Clubs and councils with synthetic pitches need the pile lifted and the infill levelled several times a week, mostly at night, when nobody is free to tow a brush. We run and repair our own fleet. We want a battery-driven robotic groomer: a wheeled machine that brushes the turf by itself and returns to its dock.

It works on sand and rubber infill, in sun and rain, and is hosed down afterwards. It must not tear or rut the turf when it turns. It crosses ramps and edge strips with its brush raised. If it touches anything it must stop, and a bystander needs one obvious stop control on top. Light trailing tools are sometimes hung at the tail, one on each side. Our own staff change brushes and batteries on site.

| Need | Target or limit |
|---|---|
| Volume | 500 a year |
| Area brushed, straight runs | at least 900 m²/h |
| Run time | 3 h per charge, at 130 W average |
| Infill carried along by the brush | 2 kg |
| Length × width × height | at most 900 × 720 × 400 mm |
| Mass with battery, for a two-person lift | at most 32 kg |
| Turning on the spot | within a 1.3 m circle |
| Bristle tips, from the wheels' ground plane | 8 mm below to 40 mm above |
| Uneven ground | all wheels stay down with one raised 40 mm |
| Ramp, brush raised | 25% |
| Contact anywhere across the front | stops the drive at 30 N or less |
| Water | IPX5 |
| Existing dock | contacts centred 123 and 151 mm above ground, on a head 120 mm wide and 60 mm long; 29.4 V, 10 A |
| Trailing tools | two, 20 N pull each, height steps of 20 mm or less |
| Brush and battery change | hand tools, upper covers left on |

## Design

**What the pitch asks of the machine**

I budget 28 kg, so the weight is 275 N. A 25% ramp takes 28 × 9.81 × 0.243 = 67 N, and I allow 27 N for rolling. At a grip of about 0.76 the tyres can push 210 N. That is the worst steady load when something catches the brush, and I also apply it at the hood's corner. For a knock on the bumper I take 500 N. A rear wheel carries about 110 N, and I allow 300 N for a bump.

**Two bodies, so that four wheels stay down**

A rigid frame lifts a wheel when another is raised 40 mm. Sprung wheels would cure that, but they would also let the brush height wander. I split the machine at a passive hinge along its length instead. The front wheels are 320 mm apart, so 40 mm asks for 7.2° of roll, and rubber buffers stop it at 10°.

The hinge is a stainless tube, 30 mm outside and 20 inside, in two acetal bushes. A force of 210 N at the hood's corner, 263 mm off centre, bends it with 55 N m. That gives 26 MPa in the tube and about 6 MPa on the bushes, which stand 22 mm apart between centres. The power and bus leads, 5 and 4 mm thick, pass through the bore.

**Turning without tearing the turf**

Free castors with skid steering need few motors, but they trail and flip at every reversal. I put each front wheel directly under its swivel and steer it by motor. To turn about the middle of the rear axle, 440 mm behind, a wheel 160 mm off centre needs atan(440/160) = 70°. The swivels allow 90°.

Even with 50 N on a wheel, grip of 0.76 over half the 66 mm tyre asks 1.3 N m. The worm motor gives 0.9 N m, which a 20:56 gear pair raises to about 2.4 N m after losses. Each shaft runs in two 6002 bearings and is hollow, so the hub motor's lead goes down its bore.

**Traction at walking pace**

Each rear motor gives 13 N m at 36.5 rpm. On a 147 mm radius that is 177 N for the pair and 0.56 m/s, against the 94 N the ramp needs. The driven front hubs add pull where infill is loose.

Each side has two 55 mm tyres to spread the load. They are EPDM with internal webs that carry the tread, so there is no air to lose. The wheel shaft runs in two 6003 bearings in an aluminium housing, so wheel loads stay out of the gearbox. A hexagon drives a steel insert moulded into the nylon rim, and one M6 bolt clamps steel on steel.

**A brush that sheds its own ridge**

A powered roller would need another motor and guards. A straight strip pushes a ridge of infill ahead of it. Two strips in a V, at 41°, let it spill sideways, a short third strip closes the gap at the point, and a rubber flap levels what is left. The tips sweep 500 mm, so the rate is 0.5 × 0.56 × 3600 = 1,010 m²/h.

The hood moves 55 mm on an M10 × 1.5 screw. Its lead angle is 3°, well below the friction angle, so it holds without a brake. With about 3 kg of brush and 2 kg of infill it lifts some 50 N, and the drive is rated at 200 N. A ball bearing takes the thrust, and the nut floats so that only two guide rods locate the hood.

The rods take the drag. With the hood's corner caught and the brush fully down, one rod gets 210 × 263 / 120 + 105 = 565 N and a moment of 56 N m. On a 15.74 mm section that is 146 MPa, so I ask for stainless bar cold-drawn to at least 415 MPa yield.

**Meeting a goalpost**

Ultrasonic sensors see nets and rain as well as posts, so I use contact. The bumper is as wide as the machine and slides 28 mm on two slotted steel straps, which also let either end give alone. Two springs give 2.6 N/mm on 21 N of preload, and a magnet leaves its switch after 2 mm, at 26 N.

At full speed the machine holds ½ × 28 × 0.56² = 4.4 J. The springs take 1.6 J and rubber buffers about 0.4 J. Braking must take the rest within the stroke, or a ram meets the nose.

**Shells that survive sun and a hose**

Thermoformed covers suit 500 a year, but they can't carry gasket grooves, screw bosses and bearing seats. I mould the shells: glass-filled polypropylene for the tubs, and ASA for the covers that lie in the sun. Most walls are 3 mm, inside corners are rounded, and faces along the pull are drafted. Bearing seats are bored after moulding. Nylon goes where loads are higher, in rims, wheel arms and lift collar.

The front and rear covers' tongues squeeze 4 mm foam gaskets to 2.8 mm. Seals guard the shafts, and a membrane vent lets both bodies breathe. Brackets and plates are laser-cut sheet, and shafts and bushes are turned.

**Dock, battery and stop line**

The dock's 29.4 V suits seven lithium cells in series. The pack holds 25.9 V × 18 Ah = 466 Wh. It feeds the main board in the rear body and a second board in front. Two stainless bars on the tail meet the contacts. The tool brackets and their covers stand 226 mm apart, so the 120 mm head passes between them, and its 60 mm reach covers the 28 mm by which the bars lie back. Tool hangers have holes at 18 mm pitch.

The satellite antenna sits in a pod at the highest point, on an aluminium ground plane and with no metal above it. The stop button removes the enable line from every driver. If the wheels then coasted, the machine could roll on a ramp. With 32 kg and 2 kg of infill, each rear wheel must hold 34 × 9.81 × 0.243 × 0.147 / 2 = 6.0 N m. So each rear motor has a spring-applied brake of 0.1 N m, which the 96:1 gearing makes 9.6 N m at the wheel. It is released only while the enable line is live and the controller is driving, since the button springs back. The brakes are 26 mm across and 20 mm long, and 16 mm stays free between them.

**Building and repairing it**

Drives go into the rear tub, and bumper, swivels, front board and the lift's rods into the front one. The bodies join at the waist, then the harness is pulled through. The brush slides up onto its rods, and the lift screw is run into its nut by hand before its motor goes on. Battery, main board, covers and wheels follow.

Worn brushes come off from below with eight M5 screws. The battery slides out at the tail behind four more.

**Check against the brief**

- Volume: the processes suit 500 a year; not costed.
- Area: met, 1,010 m²/h.
- Run time: met, 466 / 130 = 3.6 h with a new pack, and 3 h until it has faded to 84%. With 15 Ah it would be 2.99 h and no reserve. The 42 cells of 3 Ah stand seven by six on 130 × 111 mm and are 65 mm high, so they fit a case of 160 × 130 × 76 mm with room for the protection board. The 130 W itself is to be tested, with the brakes' coils.
- Infill, 2 kg: met by the lift's 200 N.
- Size: met, 818 × 646 × 340 mm.
- Mass: 28 kg by estimate; to be weighed.
- Turning: met on size. The bumper's end is √(503² + 323²) = 598 mm from the centre, a 1.20 m circle. The twin rear tyres are screwed together and scrub as they pivot; what that does to the turf is to be tested.
- Brush height: met, 10 mm below to 45 mm above.
- Uneven ground: met with the brush raised, up to 55 mm at a front wheel. With the brush lowered to work, the hood's rear corner dips toward the turf. At the deepest setting, with a front wheel 40 mm up, it dips 283 × 40 / 320 − 20 × 160 / 440 = 28 mm. The hood's lower edge stands 30 mm off the turf, so 2 mm is left, and how far the tyres sink has to be measured before release. The bristles at that corner are pressed deeper too, and whether they lift the lower front wheel is to be tested.
- Ramp: met on torque; grip on wet turf is to be tested.
- Contact: met on width. The bar spans all 646 mm; one of 396 mm would let the hood's corners and rear wheels strike unsensed. The force, 26 N plus friction, is to be tested. The bar's ends reach 215 mm beyond the straps' centres, and how freely it slides when struck there, and whether the ends survive a knock at full speed, is to be tested too. A touch at the sides or tail, in a pivot or in reverse, isn't sensed, though any touch must stop the machine: sensing edges have to be added there.
- Stop control: met on place, one red 46 mm button on top. It springs back, though, and ISO 13850 wants an emergency stop that latches, so the switch must change.
- IPX5: to be tested.
- Dock: met on position. A diode in the charge line takes a little of the 29.4 V, so how full the pack gets is to be tested. So is backing onto the head unaided, with 53 mm free on each side.
- Tools: met on pull: 20 N × 54 mm bends the bracket's 64 × 3 mm section to 11 MPa, and on the ramp both tools raise 94 N to 134 N, of 177 N. Met on steps, at 18 mm. But above the lowest setting the cover's edge keeps the strap from coming off its stud, so a change of height means taking bracket and cover off first.
- Service: met. The charge leads stay on the tail panel, so each lies in a loop over the pack that gives 170 mm. Laying the panel on the rear cover takes about 100 mm from the hatch's edge, and the pack slides out under the leads.

Of the other weak spots, only the first is a trade-off; the rest stay open. Without power the rear brakes hold, so the machine has to be lifted, not pushed. With the brush fully up and the waist at full roll, the flap's curled edge rubs on a rear tyre, and its outer screws pass the tread by about 2 mm. The flap needs less curl but the same reach down to the turf, and those screws need flatter heads. The front hub motors' flanges clear the ground by 13 mm, so the height of the edge strips has to be asked of the buyer. The plastic bosses round the guide rods see some 40 MPa in the corner case, and the waist's inserts about 600 N each; both need a load test in summer heat before release.

design.py (build123d, millimetres) builds the pieces and their assembly, and ends with product, the parts list, where each made piece names the folder of its shop programs. Its other words: bodies: what moves as one, the first standing still; joins: how the copies of a body hold; joints: a tree, each at 0 in the pose drawn; stops: copies that meet at the end of a range; couples: gears, screws, belts and cables; rolls: how it runs on the floor; springs: their two ends; cables: drawn only; order: each copy with the way it comes from, and how far; show: about six seconds of the product at work; along: threaded on before the wire is fixed; bends: pressed aside as the other moves; digs: goes into the ground; yearly: how many are made in a year; spec: the ratings, loads, sizes and flows of such a product; drives: what moves each axis; tools: tool points with their payload. Part 1 of 5:

FILE: design.py
"""Articulated four-wheel-drive groomer for synthetic turf, with a V brush on a motor lift.

The nose points to -x, the rear axle stands over x = 0. The shells of the two bodies, and what sits once in them,
have their origin on the floor under the rear axle; wheel, drive and swivel pieces have theirs on their own axis.
"""
import math
from functools import cache

from build123d import *


# ---------------------------------------------------------------- mouldings and sheet
WALL, RIB, DRAFT, LEAST_DRAFT = 3, 2.2, 1, 0.6
CORNER_R, ROOT_R, PAD_R = WALL / 2, 0.8, 0.5  # inside corners between walls; roots of ribs and bosses; roots in narrow gaps
GASKET_T, GASKET_GAP, GASKET_W = 3, 2, 3.2  # foam, free and squeezed by a third
RIM_SET, RIM_H, RIM_PLAY = 2, 10, 0.3  # a tub's wall stands inside its cover's, and its rim as far outside
RIM_GROOVE, TONGUE, RIM_GASKET_T = 5.8, 3, 4  # the cover's tongue squeezes the foam in the rim's groove by 30%
SEAL_WASHER = 1  # bonded seals under the screws that pass a shell
SHEET_THIN, SHEET, SHEET_THICK, PLATE, PLATE_THICK = 1.9, 2.66, 3.04, 4.76, 6.35
BOARD_T = 1.6
RUN, PRESS, SEAT = 0.09, 0.08, 0.01  # play of a steel shaft in an acetal bush; grip of a seat in or of plastic; grip of a bearing's metal seat
SMALL_BOSS, SMALL_PILOT, SMALL_CLEAR = 6.6, 2.4, 3.3  # for 2.9 screws
MID_BOSS, MID_PILOT, MID_CLEAR = 7.6, 2.8, 4  # for 3.5 screws
BIG_BOSS, BIG_PILOT, BIG_CLEAR = 8.6, 3.4, 4.6  # for 4.2 screws
INSERT_BOSS, INSERT_HOLE, INSERT_DEPTH = 12, 6, 9.5  # for M5 heat-set inserts
LEAD_IN, LEAD_IN_ANGLE = 1.8, 20  # at the mouth of a bore that an O-ring enters, to ISO 3601-2

# ---------------------------------------------------------------- axes
AXLE_Z, WHEEL_Y, TYRE_W = 147, 213, 55  # rear axle; inner face of the twin wheel
FRONT_X, FRONT_Y, FRONT_R = -440, 160, 55  # swivel axes; front tyre
WAIST_Z, WAIST_ROLL = 140, 10
LIFT_X, LIFT_DOWN, LIFT_UP, TUFT_Z = -247, 33, 22, 23  # the brush stands at the middle one of three settings
BITE = 5  # new bristles work so far under the tyres' plane; the rest of the stroke makes up for wear and hollows
STEER, BUMP, STOP_TRAVEL, LID_OPEN = 90, 28, 2.6, 136.5  # the open lid leans on the pod

# ---------------------------------------------------------------- rear wheel; z runs outward from its inner face
TREAD_R, RIM_R, RIM_LIP_R, BEAD_Z, BEAD_R = AXLE_Z, 110, 120, 6, 2
LIP_ROOM_R = RIM_LIP_R + 0.8  # the tyre clears the gate marks on the edges of rims and cover
TYRE_SECTION = [(109.5, BEAD_Z, BEAD_R), (LIP_ROOM_R, BEAD_Z), (LIP_ROOM_R, 1), (126, 0), (131, 0.5), (136, 3), (139, 8), (141, 17), (141.5, 27.5),
                (141, 38), (139, 47), (137, 52), (135, TYRE_W), (132.5, TYRE_W), (131.5, 11), (114.5, 11), (113.5, TYRE_W), (109.5, TYRE_W)]
TREAD_PITCHES, TYRE_WEBS, RIM_KEYS = 36, 24, 12
TREAD_ROWS = [(27.5, 0, 7, 9, TREAD_R), (16.5, 0.5, 7, 8, 146.5), (38.5, 0.5, 7, 8, 146.5)]  # z, phase, length, width, top radius
SHOULDER_ROWS = [(6.5, 0, 6, 6, 143), (48.5, 0, 6, 6, 143)]
RIM_SCREWS, RIM_SCREW_R, RIM_PILOT_R, RIM_PILOT_PLAY = 6, 92, 73, 0.6
HUB_AF, HUB_Z0, HUB_Z1, SHAFT_AF = 25.4, 8, 38, 14  # steel hexagon insert
HUB_TURNED_D = 28.5  # its corners are turned off, so that they start no crack in the rim
HUB_SOCKET, HUB_SPIGOT_D, WHEEL_WASHER = 22, 12, (6.4, 18, 1.6)  # its spigot passes rim and cover, so the bolt clamps steel only
DISH_R, DISH_Z, DISH_FLAT, DISH_BELLY, DISH_LINES, DISH_PAD_R = 89, HUB_Z1 + 2 * WALL, 10, (52, 65), 20, 79

# ---------------------------------------------------------------- rear drive; z runs outward from the tub's pad
DRIVE_Y, FLANGE, FLANGE_D, FLANGE_T, FLANGE_HOLE = 150, 78, 101, 8, 31
SPIGOT_D, SPIGOT_L, ORING_Z, ORING_GROOVE_D, ORING_GROOVE_W = 68, 10, -7, 64.3, 3.15
SNOUT_D, SNOUT_L, SEAL_D, SEAL_W = 42, 66, 30, 7
AXLE_D, AXLE_BEARING_D, AXLE_BEARING_W, AXLE_BEARINGS = 17, 35, 10, (12, 44)  # bearings 6003
GEARBOX_D, GEARBOX_L, GEARBOX_PILOT, GEARBOX_HOLE_R, MOTOR_D, MOTOR_L = 62, 60, 40, 26, 57, 52
BRAKE_D, BRAKE_L = 26, 20  # spring-applied, on the motor's inner end
OUTPUT_D, KEY_W, SHAFT_HEAD_D, SHAFT_Z0, KEY_Z1 = 12, 4, 22, -6, 6
HEX_Z0, HEX_AF = WHEEL_Y - DRIVE_Y + HUB_Z0, SHAFT_AF - 0.1
HEX_Z1 = HEX_Z0 + HUB_SOCKET - 0.5

# ---------------------------------------------------------------- rear body
REAR_X0, REAR_X1, REAR_Y, REAR_BELLY_Y = -68, 186, 156, 134
REAR_FLOOR, REAR_LEDGE, REAR_RIM, REAR_SHOULDER = 88, 192, 207, 217
REAR_HALF = [(REAR_X0 - RIM_SET, -REAR_Y - RIM_SET, 16), (REAR_X1 + RIM_SET, -REAR_Y - RIM_SET, 26)]
DOME_X0 = -50
DOME_HALF = [(DOME_X0, -138, 12), (178, -138, 22)]
DOME_BEAD, BUTTRESS = (-40, 156, 126, 131), (-59, 54, 72, 257)  # from x, to x, from y, to y; front, from y, to y, top
ARCH = [(-60, 263), (-30, 278), (10, 283), (70, 271), (130, 246), (190, 220)]  # x, z of the rear cover's top
REAR_SCREWS = [(x, s * 146) for x in (-52, 62, 146) for s in (-1, 1)]
VENT, VENT_D, VENT_PITCH, VENT_L, VENT_HOLE, VENT_NUT = (0, 96), 12, 1.5, 10, 12.2, (17, 5)  # both bodies breathe through one membrane in the floor
TRAY_Z, TRAY_X, TRAY_Y = 202, 44, 148
TRAY_SCREWS = [(x, s * 141) for x in (-28, 34) for s in (-1, 1)]
MAIN_BOARD, MAIN_STANDOFF = (88, 220), 8
MAIN_HOLES = [(x, y) for x in (-39, 39) for y in (-105, -35, 35, 105)]
HEAT_PAD = (6, -39, (20, 16))  # leads the charge diode's heat into the tray
CABLE_NOTCH_X, CABLE_NOTCH_Y = 31, 15  # the leads rise through a notch in each long side of tray and board
BATTERY_X, BATTERY_Z, BATTERY = 115, 98, (130, 160, 76)
STRAP_W, STRAP_Y, STRAP_END, STRAP_HOLE, PAD_T, PAD_GAP = 30, 100, 148, 141, 6, 4
HATCH_Y, HATCH_Z0, HATCH_Z1, TAIL_FACE = 83, 96, 184, 194  # battery hatch
TAIL_SCREWS = [(s * 93, z) for s in (-1, 1) for z in (104, 176)]
TAIL_Y, TAIL_X1, TAIL_FINS = 102, 216, (62, 70, 78)
CHARGE_BAR, CHARGE_Z, CHARGE_HOLE = (84, 16, PLATE_THICK), (123, 151), 28
STOP_X, STOP_D, STOP_SEAT, STOP_Z1, SWITCH_D, SWITCH_TRAVEL, PLUNGER_D = -3, 46, 275, 294, 16, 3, 8
STOP_Z0 = STOP_SEAT + STOP_TRAVEL  # a blow ends on the button's skirt, short of the switch's own end
PROBES = [(-32, -7), (-32, 7)]
SCREEN_X, SCREEN_Z, SCREEN = 90, 239, (72, 124, 7)
SCREEN_SCREWS = [(SCREEN_X + dx, dy) for dx in (-29, 29) for dy in (-56, 56)]
LID_Y, LID_X1, LID_RISE, LID_NOTCH, LID_HEEL, HINGE_X, HINGE_Z, HINGE_Y = 82, 158, 7, 30, 3.5, -54, 266.5, 76.5

# ---------------------------------------------------------------- boxes and tool hangers behind the wheels
BOX_X0, BOX_X1, BOX_Y0, BOX_Y1, BOX_Z = TAIL_FACE - WALL, 250, 114, 186, 175
BOX_CROWN, BOX_PAD = [(185, 246), (217, 256), (255, 261)], (207, 225, 197)  # a low pad on each side: from x, to x, top
BRACKET_SCREWS = [(122, 120), (122, 162)]  # y, z
BOX_SCREWS = [(139, 212), (161, 212)]
BRACKET_Y0, BRACKET_Y1, BRACKET_X1, BRACKET_Z0, BRACKET_Z1, BRACKET_TOP = 113, 174, 230, 110, 174, 220
HANGER_X, HANGER_W, HANGER_Z0, HANGER_Z1, KNOB_Z, HANGER_PITCH = 215, 20, 76, 170, 156, 18
HANGER_HOLES = [KNOB_Z - k * HANGER_PITCH for k in range(5)]  # two at a time sit on the bracket's studs

# ---------------------------------------------------------------- waist; z runs forward from the rear tub's pad
WAIST_X, WAIST_FLANGE_D, WAIST_FLANGE_T, WAIST_GAP, WAIST_HOLE_R = -76, 75, 6, 6, 32
PIVOT_D, PIVOT_BORE, PIVOT_COLLAR_D, PIVOT_SPIGOT, PIVOT_L = 30, 20, 38, 6, 55
SLEEVE_D, SLEEVE_BORE, SLEEVE_Z1, BUSH_L, BUSH_FLANGE = 42, 34, 48, 14, 2
SLEEVE_Z0 = WAIST_FLANGE_T + WAIST_GAP
V_RING_D, V_RING_FACE = 46, 51  # V-ring V-38A, and the unbroken face that its lip needs
BUFFER_D, BUFFER_PIN, BUFFERS = 10, 6, [(0, -WAIST_HOLE_R), (0, WAIST_HOLE_R)]
WAIST_PAD_X = WAIST_X - SLEEVE_Z0 - WAIST_FLANGE_T

# ---------------------------------------------------------------- front body
NOSE_X, BROW_X, BROW_Z, TRUNK_X1, TRUNK_Y = -492, -508, 207, -97, 86
FRONT_HALF = [(NOSE_X, -74, 40), (-472, -204, 26), (-402, -204, 32), (-380, -TRUNK_Y, 40), (TRUNK_X1, -TRUNK_Y, 10)]
BROW_HALF, TUB_NOSE_X = [(BROW_X, -52, 12), (-484, -70, 0)], NOSE_X + RIM_SET
WING_PANEL_Y, WING_PANEL_Z, WING_PANEL_RISE = (72, 168), 206, 1
TIP_RECESS, TIP_EYE = (-448, -420, 170), (-432, 156, 11)  # on each wing tip: from x, to x, top; x, z, width
FRONT_RIM, TRUNK_FLOOR, WING_FLOOR, BELLY_FLOOR = 184, 171, 147, 108
WING_X1, BELLY_X1, BELLY_Y = -374, -396, 84
POCKET_X0, POCKET_X1, POCKET_Y = -148, WAIST_PAD_X - 8, 42
DECK = [(-515, 219), (-340, 232), (-85, 233.5)]  # x, z of the front cover's top
PLINTH_HALF = [(-474, -44, 26), (-400, -62, 200), (-101, -62, 14)]
PLINTH = [(-480, 227), (-300, 237), (-90, 236.5)]
SPINE = [(-480, 235), (-380, 251), (-250, 259.5), (-90, 258)]
BADGE_HALF, BADGE_RISE, BADGE_TIER = [(-460, -22, 14), (-405, -44, 14), (-378, -26, 14)], 5, 1.2
SPINE_RIDGE, SPINE_DIMPLES = (-112, -107, 52), [(-126, -28), (-126, 28)]  # from x, to x, half its length
ACCESS_X, ACCESS_Y, ACCESS_D = -302, 64, 11  # two of the cover's screws are reached through holes in hood and collar, which drain the collar too
TOWERS = [(x, s * y, z) for x, y, z in [(-474, 66, BELLY_FLOOR), (-401, 110, WING_FLOOR), (ACCESS_X, ACCESS_Y, TRUNK_FLOOR), (-120, ACCESS_Y, TRUNK_FLOOR)] for s in (-1, 1)]
TOWER_D, TOWER_DROP, KEEL_Y, KEEL_Z = 14, 21, 77, 212
SPINE_SCREWS = [(-420, 0), (-330, -40), (-330, 40), (-118, -40), (-118, 40)]
FRONT_BOARD_X, FRONT_BOARD_Z, FRONT_BOARD = -335, 181, (76, 104)
FRONT_HOLES = [(x, y) for x in (-33, 33) for y in (-46, 46)]
LIFT_WINDOW = [(-296, -49, 4), (-152, -49, 8)]
MOTOR_WINDOW = [(-276, -26, 20), (-152, -26, 8)]

# ---------------------------------------------------------------- where the plugs stand on their boards
MAIN_PLUGS = {"battery": (22, 25), "charge": (22, -25), "left motor": (34, -80), "right motor": (34, 80), "left hall": (24, -52), "right hall": (24, 52),
              "screen": (22, 0), "stop": (8, -52), "rain": (-26, 48), "power": (-10, -25), "bus": (-14, 25)}
FRONT_PLUGS = {"power": (32, -30), "bus": (32, 31), "lift": (32, -9), "pod": (32, 12), "home": (23, 0), "left wheel": (-32, -28), "right wheel": (-32, 28),
               "left steer": (-22, -38), "right steer": (-22, 38), "left bumper": (-32, -7), "right bumper": (-32, 7), "left home": (-22, -5), "right home": (-22, 5)}
POD_PLUG, ANTENNA_PLUG, MODEM_PLUG = (40, 10), (-14, 0), (0, -51)

# ---------------------------------------------------------------- antenna pod
NECK_HALF, NECK_Z, NECK_WALL, NECK_RIBS, NECK_RIB_PITCH = [(-286, -48.5, 44), (-143, -48.5, 24)], 261, 2.4, 8, 3
POD_HALF, POD_Z = [(-304, -65, 12), (-137, -65, 10)], 287
POD_RIM = POD_Z + WALL + GASKET_GAP
POD_SHOULDER = [(-308, 312), (-215, 323), (-133, 320)]
POD_CROWN = [(-300, 331), (-220, 339.5), (-135, 334)]
CROWN_HALF, CROWN_Z, CROWN_SLOPE = [(-295, -60, 27), (-141, -60, 27)], 311, 33
POD_PANEL, POD_FLUTE_PITCH, POD_HIP = (-267, -161, 308), 8.5, 5
NECK_SCREWS = [(x, y) for x in (-245, -172) for y in (-34, 34)]
NECK_GATE, GATE_POCKET = (-210, -34), (9, 1)  # the mark of the neck's sprue lies in a pocket of the spine: across, deep
POD_SCREWS = [(x, y) for x in (-293, -147) for y in (-54, 54)]
GNSS_X, GNSS_Z, GNSS_BOARD = -217, 298, (90, 116)
GNSS_HOLES = [(x, y) for x in (-36, 36) for y in (-53, 53)]
PLANE, PLANE_STANDOFF, PLANE_HOLES = (90, 76), 18, [(x, y) for x in (-38, 38) for y in (-31, 31)]
MODEM_AERIAL, MODEM_AERIAL_X = (15, 85, 0.3), -292  # stuck on the floor of the pod, ahead of the ground plane

# ---------------------------------------------------------------- bumper
BUMPER_X, BUMPER_BACK_X, BUMPER_R, BUMPER_Y, BUMPER_DEPTH, BUMPER_Z0, BUMPER_Z1 = -568, -485, 834.4, 322.5, 33, 145, 188  # with its draft the bar is as wide as the rear wheels
CHIN_Z, CHIN_Y0, CHIN_Y1, CHIN_SETBACK, CHIN_LEAN = 105, 106, 152, 6, 14
ARM_Y, ARM_Z, ARM_SIZE, ARM_X0, ARM_SEAMS, ARM_STEP = 184.5, 165, (15, 28), -514, (-485, -473), 0.6  # the arms are the tub's, and the bar slides over them
BUFFER_X0, BUFFER_X1, BUFFER_SIZE = -522, -474, (8, 20)  # a rubber block in each arm takes the last 6 mm of the stroke
SLIDE_Y, SLIDE_W, SLIDE_X0, SLIDE_X1, SLIDE_TOP, SLIDE_SCREW_Z = 108, 36, -546, -442, 182, (159, 175)
SLIDE_PIN_X, SLIDE_PIN, SLIDE_FLOAT, SLIDE_PLAY = -474, 8, 0.8, 0.4  # the slots' float lets either end of the bar give alone
SLIDE_Z = WING_FLOOR - SLIDE_PLAY - SHEET_THICK
SPRING_Y, SPRING_Z, SPRING_X0, SPRING_D, SPRING_WIRE, SPRING_FREE, SPRING_PEG, RAM_D = 30, 160, -563.5, 18, 1.6, 80, (13.8, 20), 15
BELLOWS_Y, BELLOWS_H, BELLOWS_X0, BELLOWS_NECK, BELLOWS_FOLDS, BELLOWS_WALL = 58, 46, -539, 10, 4, 1.6
SPRING_X1 = TUB_NOSE_X - BELLOWS_WALL
MAGNET, SENSOR_REACH, SENSOR_H, SENSOR_T = (5, 3), 9, 13, 3  # a Hall switch's tip, from its screw and from its back, and its flange
MAGNET_X, MAGNET_Y, SENSOR_X = SLIDE_PIN_X + 2, 11, SLIDE_PIN_X - 1  # a switch holds while its magnet is within 5 mm, so it opens after 2 mm of stroke
SENSOR_Y, SENSOR_Z = SLIDE_Y - MAGNET_Y - SENSOR_REACH, WING_FLOOR + WALL + 0.3 + SENSOR_H - SENSOR_T

# ---------------------------------------------------------------- swivel and front wheel; the wheel's outer side is -y
SWIVEL_D, SWIVEL_BORE, SWIVEL_BEARING_D, SWIVEL_BEARING_W, SWIVEL_BEARINGS = 15, 10, 32, 9, (144, 167)  # bearings 6002
SHELF_Z, SHELF_T, SWIVEL_FLANGE_D, SWIVEL_HOLE_R, SWIVEL_TOP = 121, 4.4, 44, 16, 201
SWIVEL_NECK_D, SWIVEL_SEAL_W, SWIVEL_BOSS_D, SWIVEL_BOSS_Z = 20, 7, 38, 136  # shaft seal 20x32x7 under the lower bearing
CUP_R0, CUP_R1, CUP_Z1, CUP_DRAINS = 29, 40, 140, (40, 90, 140)
MODULE, GEAR_TEETH, PINION_TEETH, GEAR_Z0, GEAR_Z1, GEAR_HUB_D, GEAR_TOP, STOP_PIN_R = 1, 56, 20, 183, 190, 28, 198, 24
PINION_Y, STEER_Z = MODULE * (GEAR_TEETH + PINION_TEETH) / 2, 178
STEER_SCREWS = [(x, y) for x in (-23, 23) for y in (28, 62)]
INDEX_R, INDEX_SUNK, INDEX_SCREW = 23, 1.5, (23.5, 7 + SENSOR_REACH)  # a magnet under the gear meets a Hall switch under the plate near one end of the travel
WORM_BOX, WORM_NOSE, WORM_MOTOR, WORM_SHAFT = (32, 46, 26), 15, (26, 44), 8  # worm gearmotor
GEAR_BORE, WORM_BORE = SWIVEL_D + SEAT + 0.02, WORM_SHAFT + 0.02  # reamed for a slip fit
WORM_HOLES = [(x, y) for x in (-9, 9) for y in (-9, 24)]
LEG_W, LEG_Y0, LEG_Y1, HUB_HOLE_R = 58, 38, 52, 18
FRONT_TYRE_W, HUB_R, CAP_R, PLUG_R, HUB_SHAFT_D, HUB_SEAT = 66, 43, 46, 20, 12, 33
HUB_LEAD, HUB_LEAD_Z, HUB_LEAD_PLUG, HUB_PLUG_Y = 4, 216, (9.5, 45), 25  # the slim plug on the motor's lead passes the swivel's bore
FRONT_PITCHES = 16
FRONT_ROWS = [(0, 0, 6, 14, FRONT_R), (-14, 0.5, 6, 11, 54.8), (14, 0.5, 6, 11, 54.8), (-26.5, 0, 6, 9, 54), (26.5, 0, 6, 9, 54)]

# ---------------------------------------------------------------- brush and lift
HOOD_X1, HOOD_Y, HOOD_Z0, HOOD_Z1, HOOD_STEP_X, HOOD_NOSE_Z = -160, 283, 63, 123, -388, 84  # the lower edge clears the turf when the waist rolls
HOOD_HALF = [(-507, -14, 8), (-452, -30, 60), (HOOD_X1, -HOOD_Y, 5)]
BRUSH_END, BRUSH_ANGLE, BRUSH_Z, BRUSH_T, TUFTS, TUFT_PITCH, TUFT_TIP = (-183, -241), 41, 66, 14, 18, 18.5, 18.4
BRUSH_HOLES, BRUSH_HOLE_Y = (-92.5, 0, 92.5), 17
MIDDLE_X, MIDDLE_TUFTS, MIDDLE_HOLES = -345, 5, (-18.5, 18.5)  # a short brush sweeps the gap of the V
COLLAR_R, COLLAR_Z1, COLUMN_D, COLUMN_Z1, WIPER_D = 95, 147, 76, 201, 84
TRACK_Z0, TRACK_Z1, TRACK_STOCK = 149, 214, 0.4  # the column is turned parallel wherever the wiper runs
COLUMN_GASKET, COLUMN_ROOT = (72, 72 + 2 * GASKET_W), 4  # foam in a rebate seals the hollow column on the hood; the column's root flares round it
BRUSH_RIB, BRUSH_GUSSET = 1.8, 22
COLLAR_SCREWS = [(x, y) for x in (-50, 50) for y in (-28, 28)]
HOOD_SCREWS = [(22, -111), (22, 111)]
LIFT_ROD, LIFT_ROD_D, LIFT_BUSH_D, LIFT_BUSH_Z0, LIFT_BUSH_Z1 = (46, 60), 16, 20, 91, 143
LIFT_ROD_R = (LIFT_ROD_D - 0.26) / 2  # the play takes up the moulded spacing of rods and bushes
BRIDGE_Z0, BRIDGE_Z1, BRIDGE_LEG, BRIDGE_Y, BRIDGE_X0, BRIDGE_X1, BRIDGE_SCREW_X = 196, 238, 45, 71, -38, 58, (-18, 22)
LEAD_D, LEAD_PITCH, LEAD_Z0, LEAD_HEAD_D, NUT_D, NUT_FLANGE_D, NUT_L, NUT_HOLE_R = 10, 1.5, 151, 16, 16, 46, 18, 15.5
NUT_FLOAT, NUT_PLAY = 0.7, 0.2  # the nut floats on three pegs, so that only the rods guide the brush
LEAD_SEAT_D, LEAD_BEARING_D, LEAD_BEARING_W = 12, 28, 8  # bearing 6001
LANTERN_D, LANTERN_SCREW_R, LIFT_MOTOR_FACE = 46, 19.5, 268
NUT_TOP, BRIDGE_TOP, HOME_Z = COLUMN_Z1 + NUT_PLAY + WALL, BRIDGE_Z1 + SHEET, COLUMN_Z1 + 2
LEAD_STOP_Z, LEAD_HEAD_Z = NUT_TOP + LIFT_UP, BRIDGE_TOP + LEAD_BEARING_W
FLAP_Y, FLAP_T, FLAP_Z1, FLAP_KNEE, FLAP_R, FLAP_CURL, FLAP_BAR_H = 320, 2, 99, 72, 68, 44, 20
FLAP_BAR_Y, FLAP_X = 262, -155  # the steel ends within the hood, so only rubber can snag
STRIP_L, STRIP_HOLES = 260, range(-120, 121, 80)  # bar and clamp come in two lengths each, short enough to be tumbled
STRIP_Y = [s * (FLAP_BAR_Y - STRIP_L / 2) for s in (-1, 1)]
FLAP_SCREWS = [middle + y for middle in STRIP_Y for y in STRIP_HOLES]
FLAP_SCREW_Z = FLAP_Z1 - FLAP_BAR_H / 2
FLAP_HOLE, FLAP_SLOT, FLAP_SEAT = 4.5, 7.5, 11  # the two middle holes locate the steel bars; slots take up the hood's shrinkage and its growth in the sun

CUT, KEEP = Mode.SUBTRACT, Mode.INTERSECT
INSIDE, OUTSIDE = -1, 1
UP, DOWN, AHEAD, ASTERN = (0, 0, 1), (0, 0, -1), (-1, 0, 0), (1, 0, 0)


# ================================================================ sketches and tool bodies
def sin(degrees):
    return math.sin(math.radians(degrees))


def cos(degrees):
    return math.cos(math.radians(degrees))


def tan(degrees):
    return math.tan(math.radians(degrees))


def circle_of(radius, count, start=0):
    return [(radius * cos(start + k * 360 / count), radius * sin(start + k * 360 / count)) for k in range(count)]


def whole(half):
    """The corners of a plan that is symmetric about y = 0, from those of its left half."""
    return half + [(x, -y, r) for x, y, r in reversed(half)]


def oblong(x0, x1, y0, y1, r=0):
    return [(x0, y0, r), (x1, y0, r), (x1, y1, r), (x0, y1, r)]


def bends(corners, inset=0):
    """For each corner (x, y, radius) of an anticlockwise plan moved in by inset: its apex, radius, and the start, middle and end of its arc."""
    found = []
    for before, here, after in zip(corners[-1:] + corners[:-1], corners, corners[1:] + corners[:1]):
        point = Vector(*here[:2])
        come, go = (point - Vector(*before[:2])).normalized(), (Vector(*after[:2]) - point).normalized()
        turn = math.atan2(come.cross(go).Z, come.dot(go))
        side, left = math.copysign(1, turn), Vector(-come.Y, come.X)
        apex = point + (left + Vector(-go.Y, go.X)) * (inset / (1 + come.dot(go)))
        radius = max(here[2] - inset * side, 0.3) if len(here) > 2 and here[2] else 0
        reach = radius * math.tan(abs(turn) / 2)
        centre = apex - come * reach + left * radius * side
        middle = centre + (apex - centre).normalized() * radius if radius else apex
        found.append((apex, radius, apex - come * reach, middle, apex + go * reach))
    return found


def plan(corners, z=0, inset=0):
    """A sketch at height z: straight sides between rounded corners."""
    arcs, edges = bends(corners, inset), []
    for (_, radius, start, middle, end), following in zip(arcs, arcs[1:] + arcs[:1]):
        if radius:
            edges.append(Edge.make_three_point_arc(start, middle, end))
        edges.append(Edge.make_line(end, following[2]))
    return Face(Wire(edges)).moved(Location((0, 0, z)))


def section(points):
    """A sketch in the XZ plane, to revolve about Z: (radius, z) or (radius, z, corner radius)."""
    return plan(points).moved(Location(Plane.XZ))


def turned(points):
    return Solid.revolve(section(points), 360, Axis.Z)


def faceted(rings):
    """A solid with flat sides through rings of corners."""
    sides = [(a[k - 1], a[k], b[k], b[k - 1]) for a, b in zip(rings, rings[1:]) for k in range(len(a))]
    return Solid(Shell([Face(Wire.make_polygon(points)) for points in (rings[0], *sides, rings[-1])]))


def groove(r, z0, z1):
    """Cuts a groove down to that radius in the piece being built."""
    revolve(section(oblong(r, r + 6, z0, z1)), Axis.Z, mode=CUT)


def stack(corners, levels):
    """A ruled loft through one plan at several (z, inset)."""
    if any(corner[2] for corner in corners):
        return Solid.make_loft([plan(corners, z, inset).outer_wire() for z, inset in levels], ruled=True)
    return faceted([[apex + Vector(0, 0, z) for apex, *_ in bends(corners, inset)] for z, inset in levels])


def tapered(corners, z0, z1, inset=0, draft=DRAFT):
    """The plan at z0, leaning in toward z1."""
    return stack(corners, [(z0, inset), (z1, inset + abs(z1 - z0) * tan(draft))])


def slab(x0, x1, y0, y1, z0, z1):
    return Solid.make_box(abs(x1 - x0), abs(y1 - y0), abs(z1 - z0), Plane((min(x0, x1), min(y0, y1), min(z0, z1))))


def peg(x, y, z0, z1, d, draft=LEAST_DRAFT):
    """A boss or core pin of diameter d at z0, narrowing toward z1."""
    at = Plane((x, y, z0), z_dir=(0, 0, z1 - z0))
    if draft:
        return Solid.make_cone(d / 2, d / 2 - abs(z1 - z0) * tan(draft), abs(z1 - z0), at)
    return Solid.make_cylinder(d / 2, abs(z1 - z0), at)


def pin(x, y, z0, z1, d):
    return peg(x, y, z0, z1, d, 0)


def pilot(x, y, z0, z1, d):
    """The drafted core hole of a tapping screw."""
    return peg(x, y, z0, z1, d + 0.1)


def boss(x, y, root, tip, d):
    """A drafted boss of diameter d at its tip."""
    return peg(x, y, tip, root, d, -LEAST_DRAFT)


def rib(a, b, root, tip, thickness=RIB):
    """A drafted rib from a to b, of that thickness half way up."""
    run = Vector(*b) - Vector(*a)
    grow = abs(tip - root) / 2 * tan(LEAST_DRAFT)
    blade = tapered(oblong(0, run.length, -thickness / 2, thickness / 2), root, tip, -grow, LEAST_DRAFT)
    return blade.moved(Location((*a, 0), (0, 0, math.degrees(math.atan2(run.Y, run.X)))))


def height(crown, x):
    """The smooth curve through the crown's (x, z) points."""
    return sum(z * math.prod((x - u) / (at - u) for u, _ in crown if u != at) for at, z in crown)


def below(crown, drop=0, floor=0, reach=400):
    """All that lies under a crown, lowered by drop."""
    x0, x1 = crown[0][0] - 2, crown[-1][0] + 2
    line = [Vector(x, -reach, height(crown, x) - drop) for x in (x0 + (x1 - x0) * k / 12 for k in range(13))]
    skirt = [line[-1], Vector(x1, -reach, floor), Vector(x0, -reach, floor), line[0]]
    rim = Wire([Edge.make_spline(line), *(Edge.make_line(a, b) for a, b in zip(skirt, skirt[1:]))])
    return Solid.extrude(Face(rim), (0, 2 * reach, 0))


def soften(body, radius, way=(0, 0, 1)):
    """Rounds the edges of the largest face that looks that way."""
    face = max((f for f in body.faces() if f.normal_at().dot(Vector(way)) > 0.7), key=lambda f: f.area)
    return body.fillet(radius, face.outer_wire().edges())


def creases(body, way=INSIDE):
    """The edges in which two faces of a body meet in a sharp inside corner, or in an outside one."""
    first, found = {}, ShapeList()
    for face in body.faces():
        for edge in face.edges():
            other, point = first.setdefault(edge, face), edge.position_at(0.5)
            if other is not face and way * face.normal_at(point).cross(other.normal_at(point)).dot(edge.tangent_at(0.5)) > sin(30):
                found.append(edge)
    return found


def creases_at(body, *levels):
    """The inside corners that lie level at those heights."""
    return [edge for edge in creases(body) if any(all(abs(edge.position_at(along).Z - z) < 0.01 for along in (0, 0.3, 1)) for z in levels)]


def blended(body, radius=CORNER_R):
    """A body with a radius in its inside corners."""
    return body.fillet(radius, creases(body))


def rounded(room, mouth, radius=CORNER_R):
    """A room that leaves a radius in the corners of the piece it is cut from; its mouth looks that way."""
    return room.fillet(radius, [edge for edges in creases(room, OUTSIDE).group_by(Axis((0, 0, 0), mouth))[:-1] for edge in edges])


def rooted(features, floor, way=UP):
    """Ribs and bosses that rise that way from a floor, with a radius at their roots."""
    ground = slab(-600, 600, -600, 600, floor, floor - WALL * way[2])
    return blended(ground.fuse(*features), ROOT_R).cut(ground).solids()


def common(a, b):
    return (a & b).solids()[0]


def domed(corners, z0, crown, inset=0, edge=0, draft=DRAFT, rise=0):
    """A drafted plan from z0 up to a crown, with a rounded top edge; inset gives the room inside a wall."""
    body = common(tapered(corners, z0, max(z for _, z in crown) + rise + 4, inset, draft), below(crown, inset - rise))
    return soften(body, edge) if edge else body


def spread(shape, count, start=0):
    return [shape.rotate(Axis.Z, start + k * 360 / count) for k in range(count)]


def placed(at, shapes):
    return [shape.moved(at) for shape in shapes]


def hexagon(across_flats):
    return [(x, y, 0) for x, y in circle_of(across_flats / 2 / cos(30), 6)]


def gear_sketch(teeth, z):
    """Involute teeth of 20 degrees with 0.08 of backlash; a gap lies on +x."""
    pitch = MODULE * teeth / 2
    base, root, tip = pitch * cos(20), pitch - 1.25 * MODULE, pitch + MODULE
    involute = lambda r: math.degrees(math.tan(a := math.acos(min(base / r, 1))) - a)
    half = lambda r: 90 / teeth - math.degrees(0.04 / pitch) + involute(pitch) - involute(r)
    spot = lambda r, a: Vector(r * cos(a), r * sin(a), z)
    edges, start = [], max(root, base)
    for k in range(teeth):
        mid, after = (k + 0.5) * 360 / teeth, (k + 1.5) * 360 / teeth
        for way in (-1, 1):
            edges.append(Edge.make_three_point_arc(*(spot(r, mid + way * half(r)) for r in (start, pitch, tip))))
            if start > root:
                edges.append(Edge.make_line(spot(root, mid + way * half(root)), spot(start, mid + way * half(start))))
        edges.append(Edge.make_line(spot(tip, mid - half(tip)), spot(tip, mid + half(tip))))
        edges.append(Edge.make_line(spot(root, mid + half(root)), spot(root, after - half(root))))
    return Face(Wire(edges))


def tread_blocks(rows, pitches, root, flank, side=8, hexagonal=False):
    """Staggered tread blocks round the z axis; their leading and trailing faces lean by flank, the others by side. Hexagonal ones have a sipe."""
    corners = [(u, v) for u, v in [(-1, -1), (0, -1), (1, -1), (1, 1), (0, 1), (-1, 1)] if u or hexagonal]
    blocks = []
    for z, phase, length, width, top in rows:
        ring_at = lambda r, along: [(r, u * along, z + v * (width / 2 + tan(side) * (top - r - hexagonal * abs(u) * along))) for u, v in corners]
        face = lambda r: ring_at(r, length / 2 + (top - r) * tan(flank))
        block = faceted([face(top), face(root)])
        if hexagonal:
            block = block.cut(prism([(top - 1, 0), (top + 1, -2), (top + 1, 2)], z - width, z + width))
        blocks += spread(block, pitches, phase * 360 / pitches)
    return blocks


def prism(corners, z0, z1):
    return Solid.extrude(plan(corners, z0), (0, 0, z1 - z0))


def rim_band(corners, rim):
    return tapered(corners, rim, rim - RIM_H, -RIM_SET, LEAST_DRAFT)


def rim_groove(corners, rim):
    """The groove in a tub's rim, for gasket and tongue"""
    return tapered(corners, rim + 1, rim - RIM_GROOVE, -RIM_PLAY, LEAST_DRAFT).cut(tapered(corners, rim + 2, rim - RIM_GROOVE - 1, WALL + RIM_PLAY + 0.1, -LEAST_DRAFT))


def tongue(corners, rim):
    """A cover's tongue before it is hollowed; its taper leads it into the groove"""
    return tapered(corners, rim + RIM_PLAY, rim - TONGUE, draft=6)


def hat_sketch(t, leg, end, z_foot, z_top):
    """A hat section in the YZ plane: feet and top given by their undersides, legs by their outer face, bent at a radius of t."""
    if z_top > z_foot:
        half = [(end, z_foot, 0), (end, z_foot + t, 0), (leg, z_foot + t, t), (leg, z_top + t, 2 * t)]
        inner = [(leg - t, z_top, t), (leg - t, z_foot, 2 * t)]
    else:
        half = [(end, z_foot, 0), (end, z_foot + t, 0), (leg - t, z_foot + t, 2 * t), (leg - t, z_top + t, t)]
        inner = [(leg, z_top, 2 * t), (leg, z_foot, t)]
    other = lambda corners: [(-y, z, r) for y, z, r in reversed(corners)]
    return plan(half + other(half) + other(inner) + inner).moved(Location(Plane.YZ))


# frames whose z points out of a wall or along an axis
SIDES = [Location(), Location((0, 0, 0), (0, 0, 180))]
DRIVES = [side * Location((0, -DRIVE_Y, AXLE_Z), (90, 0, 0)) for side in SIDES]
WHEELS = [drive * Location((0, 0, WHEEL_Y - DRIVE_Y)) for drive in DRIVES]
SWIVELS = [Location((FRONT_X, s * FRONT_Y, 0)) * side for s, side in zip((-1, 1), SIDES)]
HUBS = [swivel * Location((0, 0, FRONT_R), (90, 0, 0)) for swivel in SWIVELS]
REARWARD = Location(Plane.YZ)  # its x, y, z are the robot's y, z, x
FORWARD = Location(Plane(origin=(0, 0, 0), x_dir=(0, -1, 0), z_dir=(-1, 0, 0)))  # -y, z, -x
WAIST = Location((WAIST_X, 0, WAIST_Z)) * FORWARD
LIFT = Location((LIFT_X, 0, 0))
FLIP = Location((0, 0, 0), (180, 0, 0))
FLANGE_HOLES = [(x, y) for x in (-FLANGE_HOLE, FLANGE_HOLE) for y in (-FLANGE_HOLE, FLANGE_HOLE)]
WAIST_HOLES = circle_of(WAIST_HOLE_R, 4, 45)
LIFT_RODS = [(LIFT_ROD[0], s * LIFT_ROD[1]) for s in (-1, 1)]
BRIDGE_SCREWS = [(x, s * LIFT_ROD[1]) for x in BRIDGE_SCREW_X for s in (-1, 1)]
SPRINGS = [(-SPRING_Y, SPRING_Z), (SPRING_Y, SPRING_Z)]
SLIDE_PINS = [(SLIDE_PIN_X, s * SLIDE_Y) for s in (-1, 1)]
SLIDE_SCREWS = [(s * SLIDE_Y, z) for s in (-1, 1) for z in SLIDE_SCREW_Z]
SENSOR_POSTS = [(SENSOR_X, s * SENSOR_Y) for s in (-1, 1)]
ACCESS_HOLES = [(ACCESS_X - LIFT_X, s * ACCESS_Y) for s in (-1, 1)]
BRUSH_L = (TUFTS - 1) * TUFT_PITCH
BRUSH_MID = (BRUSH_END[0] - BRUSH_L / 2 * cos(BRUSH_ANGLE), BRUSH_END[1] + BRUSH_L / 2 * sin(BRUSH_ANGLE))
BRUSHES = [Location((BRUSH_MID[0], BRUSH_MID[1], BRUSH_Z), (0, 0, -BRUSH_ANGLE)), Location((BRUSH_MID[0], -BRUSH_MID[1], BRUSH_Z), (0, 0, 180 + BRUSH_ANGLE))]
MIDDLE_BRUSH = Location((MIDDLE_X, 0, BRUSH_Z), (0, 0, -90))
BRUSH_SCREWS = [tuple((brush * Location((x, BRUSH_HOLE_Y, 0))).position)[:2] for brush, holes in zip(BRUSHES + [MIDDLE_BRUSH], (BRUSH_HOLES, BRUSH_HOLES, MIDDLE_HOLES)) for x in holes]


# ================================================================ rear wheels
def make_rear_tyre():
    with BuildPart() as tyre:
        revolve(section(TYRE_SECTION), Axis.Z)
        add(tread_blocks(TREAD_ROWS, TREAD_PITCHES, 138, 26, 22, True) + tread_blocks(SHOULDER_ROWS, TREAD_PITCHES, 135.5, 24))
        add(spread(rib((113, 0), (133, 0), 10, TYRE_W - 4, 3), TYRE_WEBS, 180 / TYRE_WEBS))  # webs carry the tread
        add(spread(slab(RIM_R - 2, RIM_R + 1.6, -1.2, 1.2, 0, TYRE_W + 1), RIM_KEYS), mode=CUT)  # keyways
    return tyre.part


RIM_LEAN = (TYRE_W - BEAD_Z) * tan(LEAST_DRAFT)
RIM_DRUM = [(RIM_R - WALL - RIM_LEAN, TYRE_W - WALL, 1), (RIM_R - WALL, BEAD_Z - WALL), (RIM_LIP_R, BEAD_Z - WALL), (RIM_LIP_R, BEAD_Z), (RIM_R, BEAD_Z, CORNER_R), (RIM_R - RIM_LEAN, TYRE_W, 2)]
RIM_CONE = [(50, TYRE_W), (18, HUB_Z1 + WALL)]


def rim_keys():
    return spread(rib((RIM_R - 2, 0), (RIM_R + 1.2, 0), BEAD_Z - 1, TYRE_W - 4, 2), RIM_KEYS)


def rim_web(depth):
    """The inner rim's web from its cone's top to the axis, so far under its outer face."""
    return [(r + depth / 4, z - depth) for r, z in RIM_CONE] + [(0, HUB_Z1 + WALL - depth)]


def make_inner_rim(insert_room=True):
    """A drum with a dished web, whose hub is moulded round the steel hexagon"""
    room = hub_insert_outside()
    with BuildPart() as rim:
        revolve(section(RIM_DRUM + rim_web(0) + rim_web(WALL)[::-1]), Axis.Z)
        add(tapered(hexagon(HUB_AF + 7), HUB_Z1 + 1.5, HUB_Z0, draft=LEAST_DRAFT))
        under_web = turned([(0, 0), (RIM_R - 2, 0), (RIM_R - 2, TYRE_W - WALL / 2), *rim_web(WALL / 2)])
        add(spread(common(rib((16, 0), (RIM_R - 1, 0), TYRE_W, 19), under_web), RIM_SCREWS))
        add([boss(x, y, TYRE_W - 1, TYRE_W - 13, INSERT_BOSS - 1) for x, y in circle_of(RIM_SCREW_R, RIM_SCREWS, 30)])
        revolve(section([(RIM_PILOT_R - 2.4, TYRE_W - 1), (RIM_PILOT_R, TYRE_W - 1), (RIM_PILOT_R, TYRE_W + 2), (RIM_PILOT_R - 0.6, TYRE_W + 2.6), (RIM_PILOT_R - 2.4, TYRE_W + 2.6)]), Axis.Z)
        fillet(creases_at(rim.part, TYRE_W), RIM_PILOT_PLAY)
        fillet(creases(rim.part), ROOT_R)
        add(rim_keys())
        if insert_room:
            add(room, mode=CUT)
        add([pin(x, y, TYRE_W + 1, TYRE_W - INSERT_DEPTH, INSERT_HOLE) for x, y in circle_of(RIM_SCREW_R, RIM_SCREWS, 30)], mode=CUT)
    return rim.part


def make_outer_rim():
    """The same drum, back to back with the inner one"""
    with BuildPart() as rim:
        revolve(section(RIM_DRUM + [(RIM_PILOT_R + RIM_PILOT_PLAY, z) for z in (TYRE_W, TYRE_W - WALL)]), Axis.Z)
        add(spread(rib((RIM_PILOT_R + 8, 0), (RIM_R - 2, 0), TYRE_W - 1, TYRE_W - 18), RIM_SCREWS))
        fillet(creases(rim.part), ROOT_R)
        add(rim_keys())
        with Locations((0, 0, TYRE_W)), PolarLocations(RIM_SCREW_R, RIM_SCREWS, 30):
            Hole(2.75, WALL + 1)
    return rim.part


def dish(lift):
    top, way = 2 * TYRE_W, lambda angle: Vector(-lift * sin(angle), 0, lift * cos(angle))
    arc = [Vector(r, 0, z) + way(angle) for (r, z), angle in (((DISH_FLAT, DISH_Z), 0), (DISH_BELLY, 38), ((DISH_R, top), 62))]
    back = [arc[2], arc[2] + Vector(0, 0, 5), Vector(0, 0, arc[2].Z + 5), Vector(0, 0, arc[0].Z), arc[0]]
    return Solid.revolve(Face(Wire([Edge.make_three_point_arc(*arc), *(Edge.make_line(a, b) for a, b in zip(back, back[1:]))])), 360, Axis.Z)


def make_wheel_cover():
    top, line, pad = 2 * TYRE_W, 0.6, 4
    with BuildPart() as cover:
        revolve(section([(0, top - WALL), (RIM_R - 6, top - WALL, ROOT_R), (RIM_R - 6, top - 6), (RIM_R - 3.4, top - 6), (RIM_R - 3.4, top - WALL), (RIM_LIP_R, top - WALL), (RIM_LIP_R, top, 1.5), (0, top)]), Axis.Z)
        add(common(dish(-WALL), slab(-RIM_R, RIM_R, -RIM_R, RIM_R, 0, top - 1)))
        fillet([edge for edge in creases(cover.part) if math.hypot(*tuple(edge.position_at(0))[:2]) < RIM_R - 6], CORNER_R)
        half = [(24, -line, 0), (DISH_PAD_R, -line, 0), (DISH_PAD_R, -pad, pad - line - 0.1), (DISH_R - 1, -pad, 0)]  # fine radial ribs; each ends in a round pad at the rim
        add(dish(0).cut(*spread(prism(whole(half), DISH_Z, top + 6), DISH_LINES, 360 / DISH_LINES / 2)), mode=CUT)
        add(dish(0.7), mode=CUT)
        with Locations((0, 0, top)):
            Hole(HUB_SPIGOT_D / 2 + 0.1, top)
    return cover.part


HUB_GROOVE = (HUB_AF / 2 - 0.7, 21, 26)  # the plastic fills it and holds the insert endwise
HUB_SPIGOT = [(HUB_SPIGOT_D / 2 + 0.5, HUB_Z1), (HUB_SPIGOT_D / 2, HUB_Z1 + 0.5), (HUB_SPIGOT_D / 2, DISH_Z - 0.4), (HUB_SPIGOT_D / 2 - 0.4, DISH_Z)]
HUB_RELIEF_Z = HUB_Z0 + HUB_SOCKET + 2


def hub_insert_outside():
    with BuildPart() as insert:
        extrude(plan(hexagon(HUB_AF), HUB_Z0), HUB_Z1 - HUB_Z0)
        add(pin(0, 0, HUB_Z0, HUB_Z1, HUB_TURNED_D), mode=KEEP)
        revolve(section([(0, HUB_Z1), *HUB_SPIGOT, (0, DISH_Z)]), Axis.Z)
        groove(*HUB_GROOVE)
    return insert.part


def make_hub_insert():
    outside = hub_insert_outside()
    with BuildPart() as insert:
        add(outside)
        extrude(plan(hexagon(SHAFT_AF), HUB_Z0), HUB_SOCKET, mode=CUT)
        add(pin(0, 0, HUB_Z0, HUB_RELIEF_Z, SHAFT_AF - 0.01), mode=CUT)
        with Locations((0, 0, DISH_Z)):
            Hole(3.3, DISH_Z)
    return insert.part


# ================================================================ rear drives
AXLE_CLIP_Z = AXLE_BEARINGS[1] + AXLE_BEARING_W
ORING_GROOVE = (ORING_GROOVE_D / 2, ORING_Z, ORING_Z + ORING_GROOVE_W)
BORE_GROOVE = (18.5, AXLE_BEARINGS[0] - 1.6, AXLE_BEARINGS[0])  # for circlip DIN 472 35
AXLE_GROOVE = (8.1, AXLE_CLIP_Z, AXLE_CLIP_Z + 1.1)  # for circlip DIN 471 17
GEARBOX_HOLES = circle_of(GEARBOX_HOLE_R, 4)
HOUSING_OUTSIDE = [(SPIGOT_D / 2 - 1, -SPIGOT_L), (SPIGOT_D / 2, 1 - SPIGOT_L), (SPIGOT_D / 2, 0), (FLANGE_D / 2, 0), (FLANGE_D / 2, FLANGE_T),
                   (SNOUT_D / 2, FLANGE_T), (SNOUT_D / 2, SNOUT_L - 1), (SNOUT_D / 2 - 1, SNOUT_L)]
HOUSING_BORE = [(GEARBOX_PILOT / 2 + 0.5, -SPIGOT_L), (GEARBOX_PILOT / 2, 0.5 - SPIGOT_L), (GEARBOX_PILOT / 2, 3 - SPIGOT_L), (AXLE_BEARING_D / 2 + 0.5, 3 - SPIGOT_L),
                ((AXLE_BEARING_D - SEAT) / 2, 3.5 - SPIGOT_L), ((AXLE_BEARING_D - SEAT) / 2, AXLE_CLIP_Z), (SEAL_D / 2, AXLE_CLIP_Z), (SEAL_D / 2, SNOUT_L)]


def make_drive_housing():
    with BuildPart() as housing:
        revolve(section(HOUSING_OUTSIDE + HOUSING_BORE[::-1]), Axis.Z)
        groove(*ORING_GROOVE)
        add(pin(0, 0, *BORE_GROOVE[1:], 2 * BORE_GROOVE[0]), mode=CUT)
        Box(FLANGE, FLANGE, 3 * SNOUT_L, mode=KEEP)
        with Locations(*FLANGE_HOLES):
            Hole(2.75)
        with Locations(*GEARBOX_HOLES):
            Hole(2.25)
    return housing.part


SHAFT_OUTSIDE = [(SHAFT_HEAD_D / 2 - 0.5, SHAFT_Z0), (SHAFT_HEAD_D / 2, SHAFT_Z0 + 0.5), (SHAFT_HEAD_D / 2, AXLE_BEARINGS[0]), ((AXLE_D + SEAT) / 2, AXLE_BEARINGS[0]),
                 ((AXLE_D + SEAT) / 2, HEX_Z1 - 2), (SHAFT_AF / 2 - 0.5, HEX_Z1)]
SHAFT_SOCKET_Z, SHAFT_TAP = KEY_Z1 + 2, 13

def make_wheel_shaft():
    with BuildPart() as shaft:
        revolve(section([(0, SHAFT_SOCKET_Z), (OUTPUT_D / 2, SHAFT_SOCKET_Z), (OUTPUT_D / 2, SHAFT_Z0), *SHAFT_OUTSIDE, (3, HEX_Z1), (3, HEX_Z1 - SHAFT_TAP),
                         (2.5, HEX_Z1 - SHAFT_TAP), (2.5, HEX_Z1 - SHAFT_TAP - 3), (0, HEX_Z1 - SHAFT_TAP - 4.5)]), Axis.Z)
        groove(*AXLE_GROOVE)
        with BuildSketch(Plane.XY.offset(HEX_Z0)):
            Circle(AXLE_D)
            RegularPolygon(HEX_AF / 2, 6, major_radius=False, mode=CUT)
        extrude(amount=HEX_Z1 - HEX_Z0, mode=CUT)
        add(slab(0, SHAFT_HEAD_D, -KEY_W / 2 - 0.02, KEY_W / 2 + 0.02, SHAFT_Z0, KEY_Z1), mode=CUT)  # slot for the gearbox's 4 mm key
    return shaft.part


SPACER = (31, AXLE_BEARING_D - 0.2, AXLE_BEARINGS[1] - AXLE_BEARINGS[0] - AXLE_BEARING_W)


def make_bearing_spacer():
    return ring(*SPACER)


# ================================================================ rear body
def rear_hull(inset=0):
    """The rear tub's outside, or the room inside a wall of that thickness."""
    top = REAR_RIM + bool(inset)
    steps = slab(-99, 220, -200, 200, REAR_LEDGE + inset, top + 5).fuse(
        tapered(oblong(-99, 220, -REAR_BELLY_Y, REAR_BELLY_Y), REAR_LEDGE + inset + 1, REAR_FLOOR + inset, inset, LEAST_DRAFT))
    return common(tapered(whole(REAR_HALF), top, REAR_FLOOR - 5, inset + RIM_SET, LEAST_DRAFT), steps.clean())


def insert_hole(x, y, z0, z1):
    """The seat of a heat-set insert at z0, cored on to z1."""
    way = math.copysign(1, z1 - z0)
    return [pin(x, y, z0 - way, z0 + way * INSERT_DEPTH, INSERT_HOLE), peg(x, y, z0 + way * (INSERT_DEPTH - 1), z1, INSERT_HOLE - 0.4)]


def mounting_pad(bore, holes, depth):
    """A ring with an O-ring's lead-in, and insert bosses, that stand out of a wall, face at z = 0: what is added, and what is cut."""
    added = [boss(0, 0, -depth, 0, bore + 6.4), *(boss(x, y, -depth, 0, INSERT_BOSS - 1) for x, y in holes)]
    added += [rib((0, 0), hole, -depth, -1) for hole in holes]
    r, throat = bore / 2, bore / 2 + (depth + 4 - LEAD_IN) * tan(0.5)
    seat = turned([(0, -depth - 4), (r, -depth - 4), (throat, -LEAD_IN, 2), (throat + (LEAD_IN + 1) * tan(LEAD_IN_ANGLE), 1), (0, 1)])
    return added, [seat, *(core for x, y in holes for core in insert_hole(x, y, 0, -max(INSERT_DEPTH, depth - 2)))]


def drive_pad():
    return mounting_pad(SPIGOT_D + 0.1, FLANGE_HOLES, DRIVE_Y - REAR_BELLY_Y + 2)


def pivot_pad():
    return mounting_pad(PIVOT_D + 0.1, WAIST_HOLES, REAR_X0 - WAIST_X + 2)


HATCH = oblong(-HATCH_Y, HATCH_Y, HATCH_Z0, HATCH_Z1, 3)
TAIL_BOSSES = TAIL_SCREWS + [(s * y, z) for y, z in BRACKET_SCREWS for s in (-1, 1)]


def hatch_cuts():
    return placed(REARWARD, [tapered(HATCH, REAR_X1 - 6, TAIL_FACE + 1, draft=-LEAST_DRAFT), *(pin(y, z, TAIL_FACE + 1, TAIL_FACE - INSERT_DEPTH + 0.5, INSERT_HOLE) for y, z in TAIL_BOSSES)])


def make_rear_tub():
    floor, ledge, length, width = REAR_FLOOR + 1.5, REAR_LEDGE + 1.5, *BATTERY[:2]
    pads = [(DRIVES[0], drive_pad()), (DRIVES[1], drive_pad()), (WAIST, pivot_pad())]
    with BuildPart() as tub:
        add([blended(rear_hull()), rim_band(whole(REAR_HALF), REAR_RIM), tapered(HATCH, TAIL_FACE, REAR_X1 - 2, -3.6, -LEAST_DRAFT).moved(REARWARD)])
        fillet(creases(tub.part), ROOT_R)
        add([body for at, (added, _) in pads for body in placed(at, added)])
        fillet(creases(tub.part), PAD_R)
        add(placed(REARWARD, [boss(y, z, REAR_X1 - 2, TAIL_FACE, INSERT_BOSS - 1) for y, z in TAIL_BOSSES]))
        add([rounded(rear_hull(WALL), UP), rounded(rim_groove(whole(REAR_HALF), REAR_RIM), UP, ROOT_R)], mode=CUT)
        add([body for at, (_, cut) in pads for body in placed(at, cut)] + hatch_cuts(), mode=CUT)
        # battery bay: rails, side guides and a front stop
        stop = BATTERY_X - length / 2 - 1.6
        add([rib((x, s * y), (REAR_X1 - 8, s * y), floor, BATTERY_Z) for x, y in ((REAR_X0 + 2.5, 60), (stop, 20)) for s in (-1, 1)])
        add([rib((stop, s * (width / 2 + 2)), (REAR_X1 - 12, s * (width / 2 + 2)), floor, BATTERY_Z + 22) for s in (-1, 1)])
        add(rib((stop, 2.5 - REAR_BELLY_Y), (stop, REAR_BELLY_Y - 2.5), floor, BATTERY_Z + 24))
        # two webs lead the waist's moment from the front wall into the floor
        web = section([(REAR_X0, REAR_FLOOR), (stop, REAR_FLOOR), (stop, BATTERY_Z + 23), (-24, WAIST_Z - 4), (REAR_X0 + 12, WAIST_Z + 32), (REAR_X0, WAIST_Z + 32)])
        add([common(rib((REAR_X0 + 2, y), (stop + 2, y), floor, WAIST_Z + 33, 2.4), Solid.extrude(web.moved(Location((0, y - 4, 0))), (0, 8, 0))) for y in (-20, 20)])
        # bosses on the ledge for the cover, the board tray and the battery strap
        seats = [(*at, REAR_SHOULDER - WALL, BIG_BOSS, BIG_PILOT) for at in REAR_SCREWS]
        seats += [(*at, TRAY_Z, MID_BOSS, MID_PILOT) for at in TRAY_SCREWS + [(BATTERY_X, -STRAP_HOLE), (BATTERY_X, STRAP_HOLE)]]
        add([boss(x, y, ledge, z, d) for x, y, z, d, _ in seats])
        fillet(creases_at(tub.part, REAR_FLOOR + WALL, REAR_LEDGE + WALL), ROOT_R)
        add([pilot(x, y, z + 1, REAR_LEDGE + 1.8, d) for x, y, z, _, d in seats], mode=CUT)
        with Locations((*VENT, REAR_FLOOR + WALL)):
            Hole(VENT_HOLE / 2, WALL)
    return tub.part


def flat_gasket(corners, width, thickness=GASKET_T):
    with BuildPart() as gasket:
        extrude(plan(corners), thickness)
        extrude(plan(corners, inset=width), thickness, mode=CUT)
    return gasket.part


SCREEN_GASKET = oblong(-24, 24, -56, 56, 8)  # inside the screen's screws
TAIL_GASKET = oblong(-HATCH_Y - 3.6, HATCH_Y + 3.6, HATCH_Z0 - 3.6, HATCH_Z1 + 3.6, 6.6)


def make_screen_gasket():
    return flat_gasket(SCREEN_GASKET, GASKET_W)


def make_rear_gasket():
    return flat_gasket(whole(REAR_HALF), GASKET_W, RIM_GASKET_T)


def make_tail_gasket():
    return flat_gasket(TAIL_GASKET, GASKET_W)


STOP_WELL = oblong(DOME_X0 - 12, STOP_X + 27, -27, 27, 26)
SCREEN_WELL = oblong(SCREEN_X - SCREEN[0] / 2 - 1, SCREEN_X + SCREEN[0] / 2 + 1, -SCREEN[1] / 2 - 1, SCREEN[1] / 2 + 1, 5)
GUTTER = oblong(SCREEN_X, LID_X1, -4, 4, 1)  # drains the screen's well to the rear


def rear_skin(inset=0):
    """The rear cover's outside, or the room inside a wall of that thickness."""
    rim, (front, y0, y1, top) = REAR_RIM + RIM_PLAY, BUTTRESS
    skirt = tapered(whole(REAR_HALF), rim - (TONGUE + 1) * bool(inset), REAR_SHOULDER - inset, inset)
    dome = domed(whole(DOME_HALF), rim + 2 - bool(inset), ARCH, inset, 6 - inset)
    buttresses = [tapered(oblong(front, DOME_X0 + 12, *sorted((s * y0, s * y1)), 4), rim + 3, top - inset, inset, 3) for s in (-1, 1)]
    wells = [tapered(corners, z - inset, 300, -inset, -DRAFT) for corners, z in ((STOP_WELL, STOP_SEAT), (SCREEN_WELL, SCREEN_Z), (GUTTER, SCREEN_Z))]
    return (skirt if inset else soften(skirt, 2)).fuse(dome, *buttresses).cut(*wells)


def make_rear_cover(drilled=True):
    with BuildPart() as cover:
        add([rear_skin(), tongue(whole(REAR_HALF), REAR_RIM)])
        # two pilasters on the front wall carry the lid's hinge
        side = [(HINGE_X - 4.6, REAR_SHOULDER - 1, 0), (DOME_X0 + 2.5, REAR_SHOULDER - 1, 0), (DOME_X0 + 2.5, HINGE_Z + 3.6, 0), (HINGE_X - 3.8, HINGE_Z + 3.6, 3)]
        for y in (-HINGE_Y, HINGE_Y):
            add(common(Solid.extrude(section(side).moved(Location((0, y - 4, 0))), (0, 8, 0)), rib((HINGE_X - 12, y), (DOME_X0 + 8, y), REAR_SHOULDER - 2, HINGE_Z + 5, 3.8)))
        add(rear_skin(WALL), mode=CUT)
        fillet(creases_at(cover.part, REAR_SHOULDER - WALL, SCREEN_Z), CORNER_R)
        fillet(creases(cover.part) - creases_at(cover.part, BUTTRESS[3] - WALL), ROOT_R)
        x0, x1, y0, y1 = DOME_BEAD
        add([domed(oblong(x0, x1, *sorted((s * y0, s * y1)), 2), 225, ARCH, rise=0.9).cut(below(ARCH, 1)) for s in (-1, 1)])  # a bead along each edge of the arch
        add([boss(x, y, SCREEN_Z - 1, z, SMALL_BOSS) for x, y in SCREEN_SCREWS for z in (SCREEN_Z - 10, SCREEN_Z + GASKET_GAP)])  # the screen sits down on these
        add([pin(x, y, SCREEN_Z + GASKET_GAP + 1, SCREEN_Z - 8, SMALL_PILOT) for x, y in SCREEN_SCREWS], mode=CUT)
        add([pin(x, y, REAR_SHOULDER + 1, REAR_SHOULDER - 4, BIG_CLEAR) for x, y in REAR_SCREWS], mode=CUT)
        add([pin(x, y, STOP_SEAT + 1, STOP_SEAT - 4, d) for x, y, d in [(STOP_X, 0, SWITCH_D + 0.3), *((*at, 3.3) for at in PROBES)]], mode=CUT)
        add(pin(SCREEN_X, 0, SCREEN_Z + 1, SCREEN_Z - 4, 20), mode=CUT)  # for the screen's plug
        if drilled:
            add(hinge_bores(HINGE_PIN, HINGE_Y - 6), mode=CUT)
    return cover.part
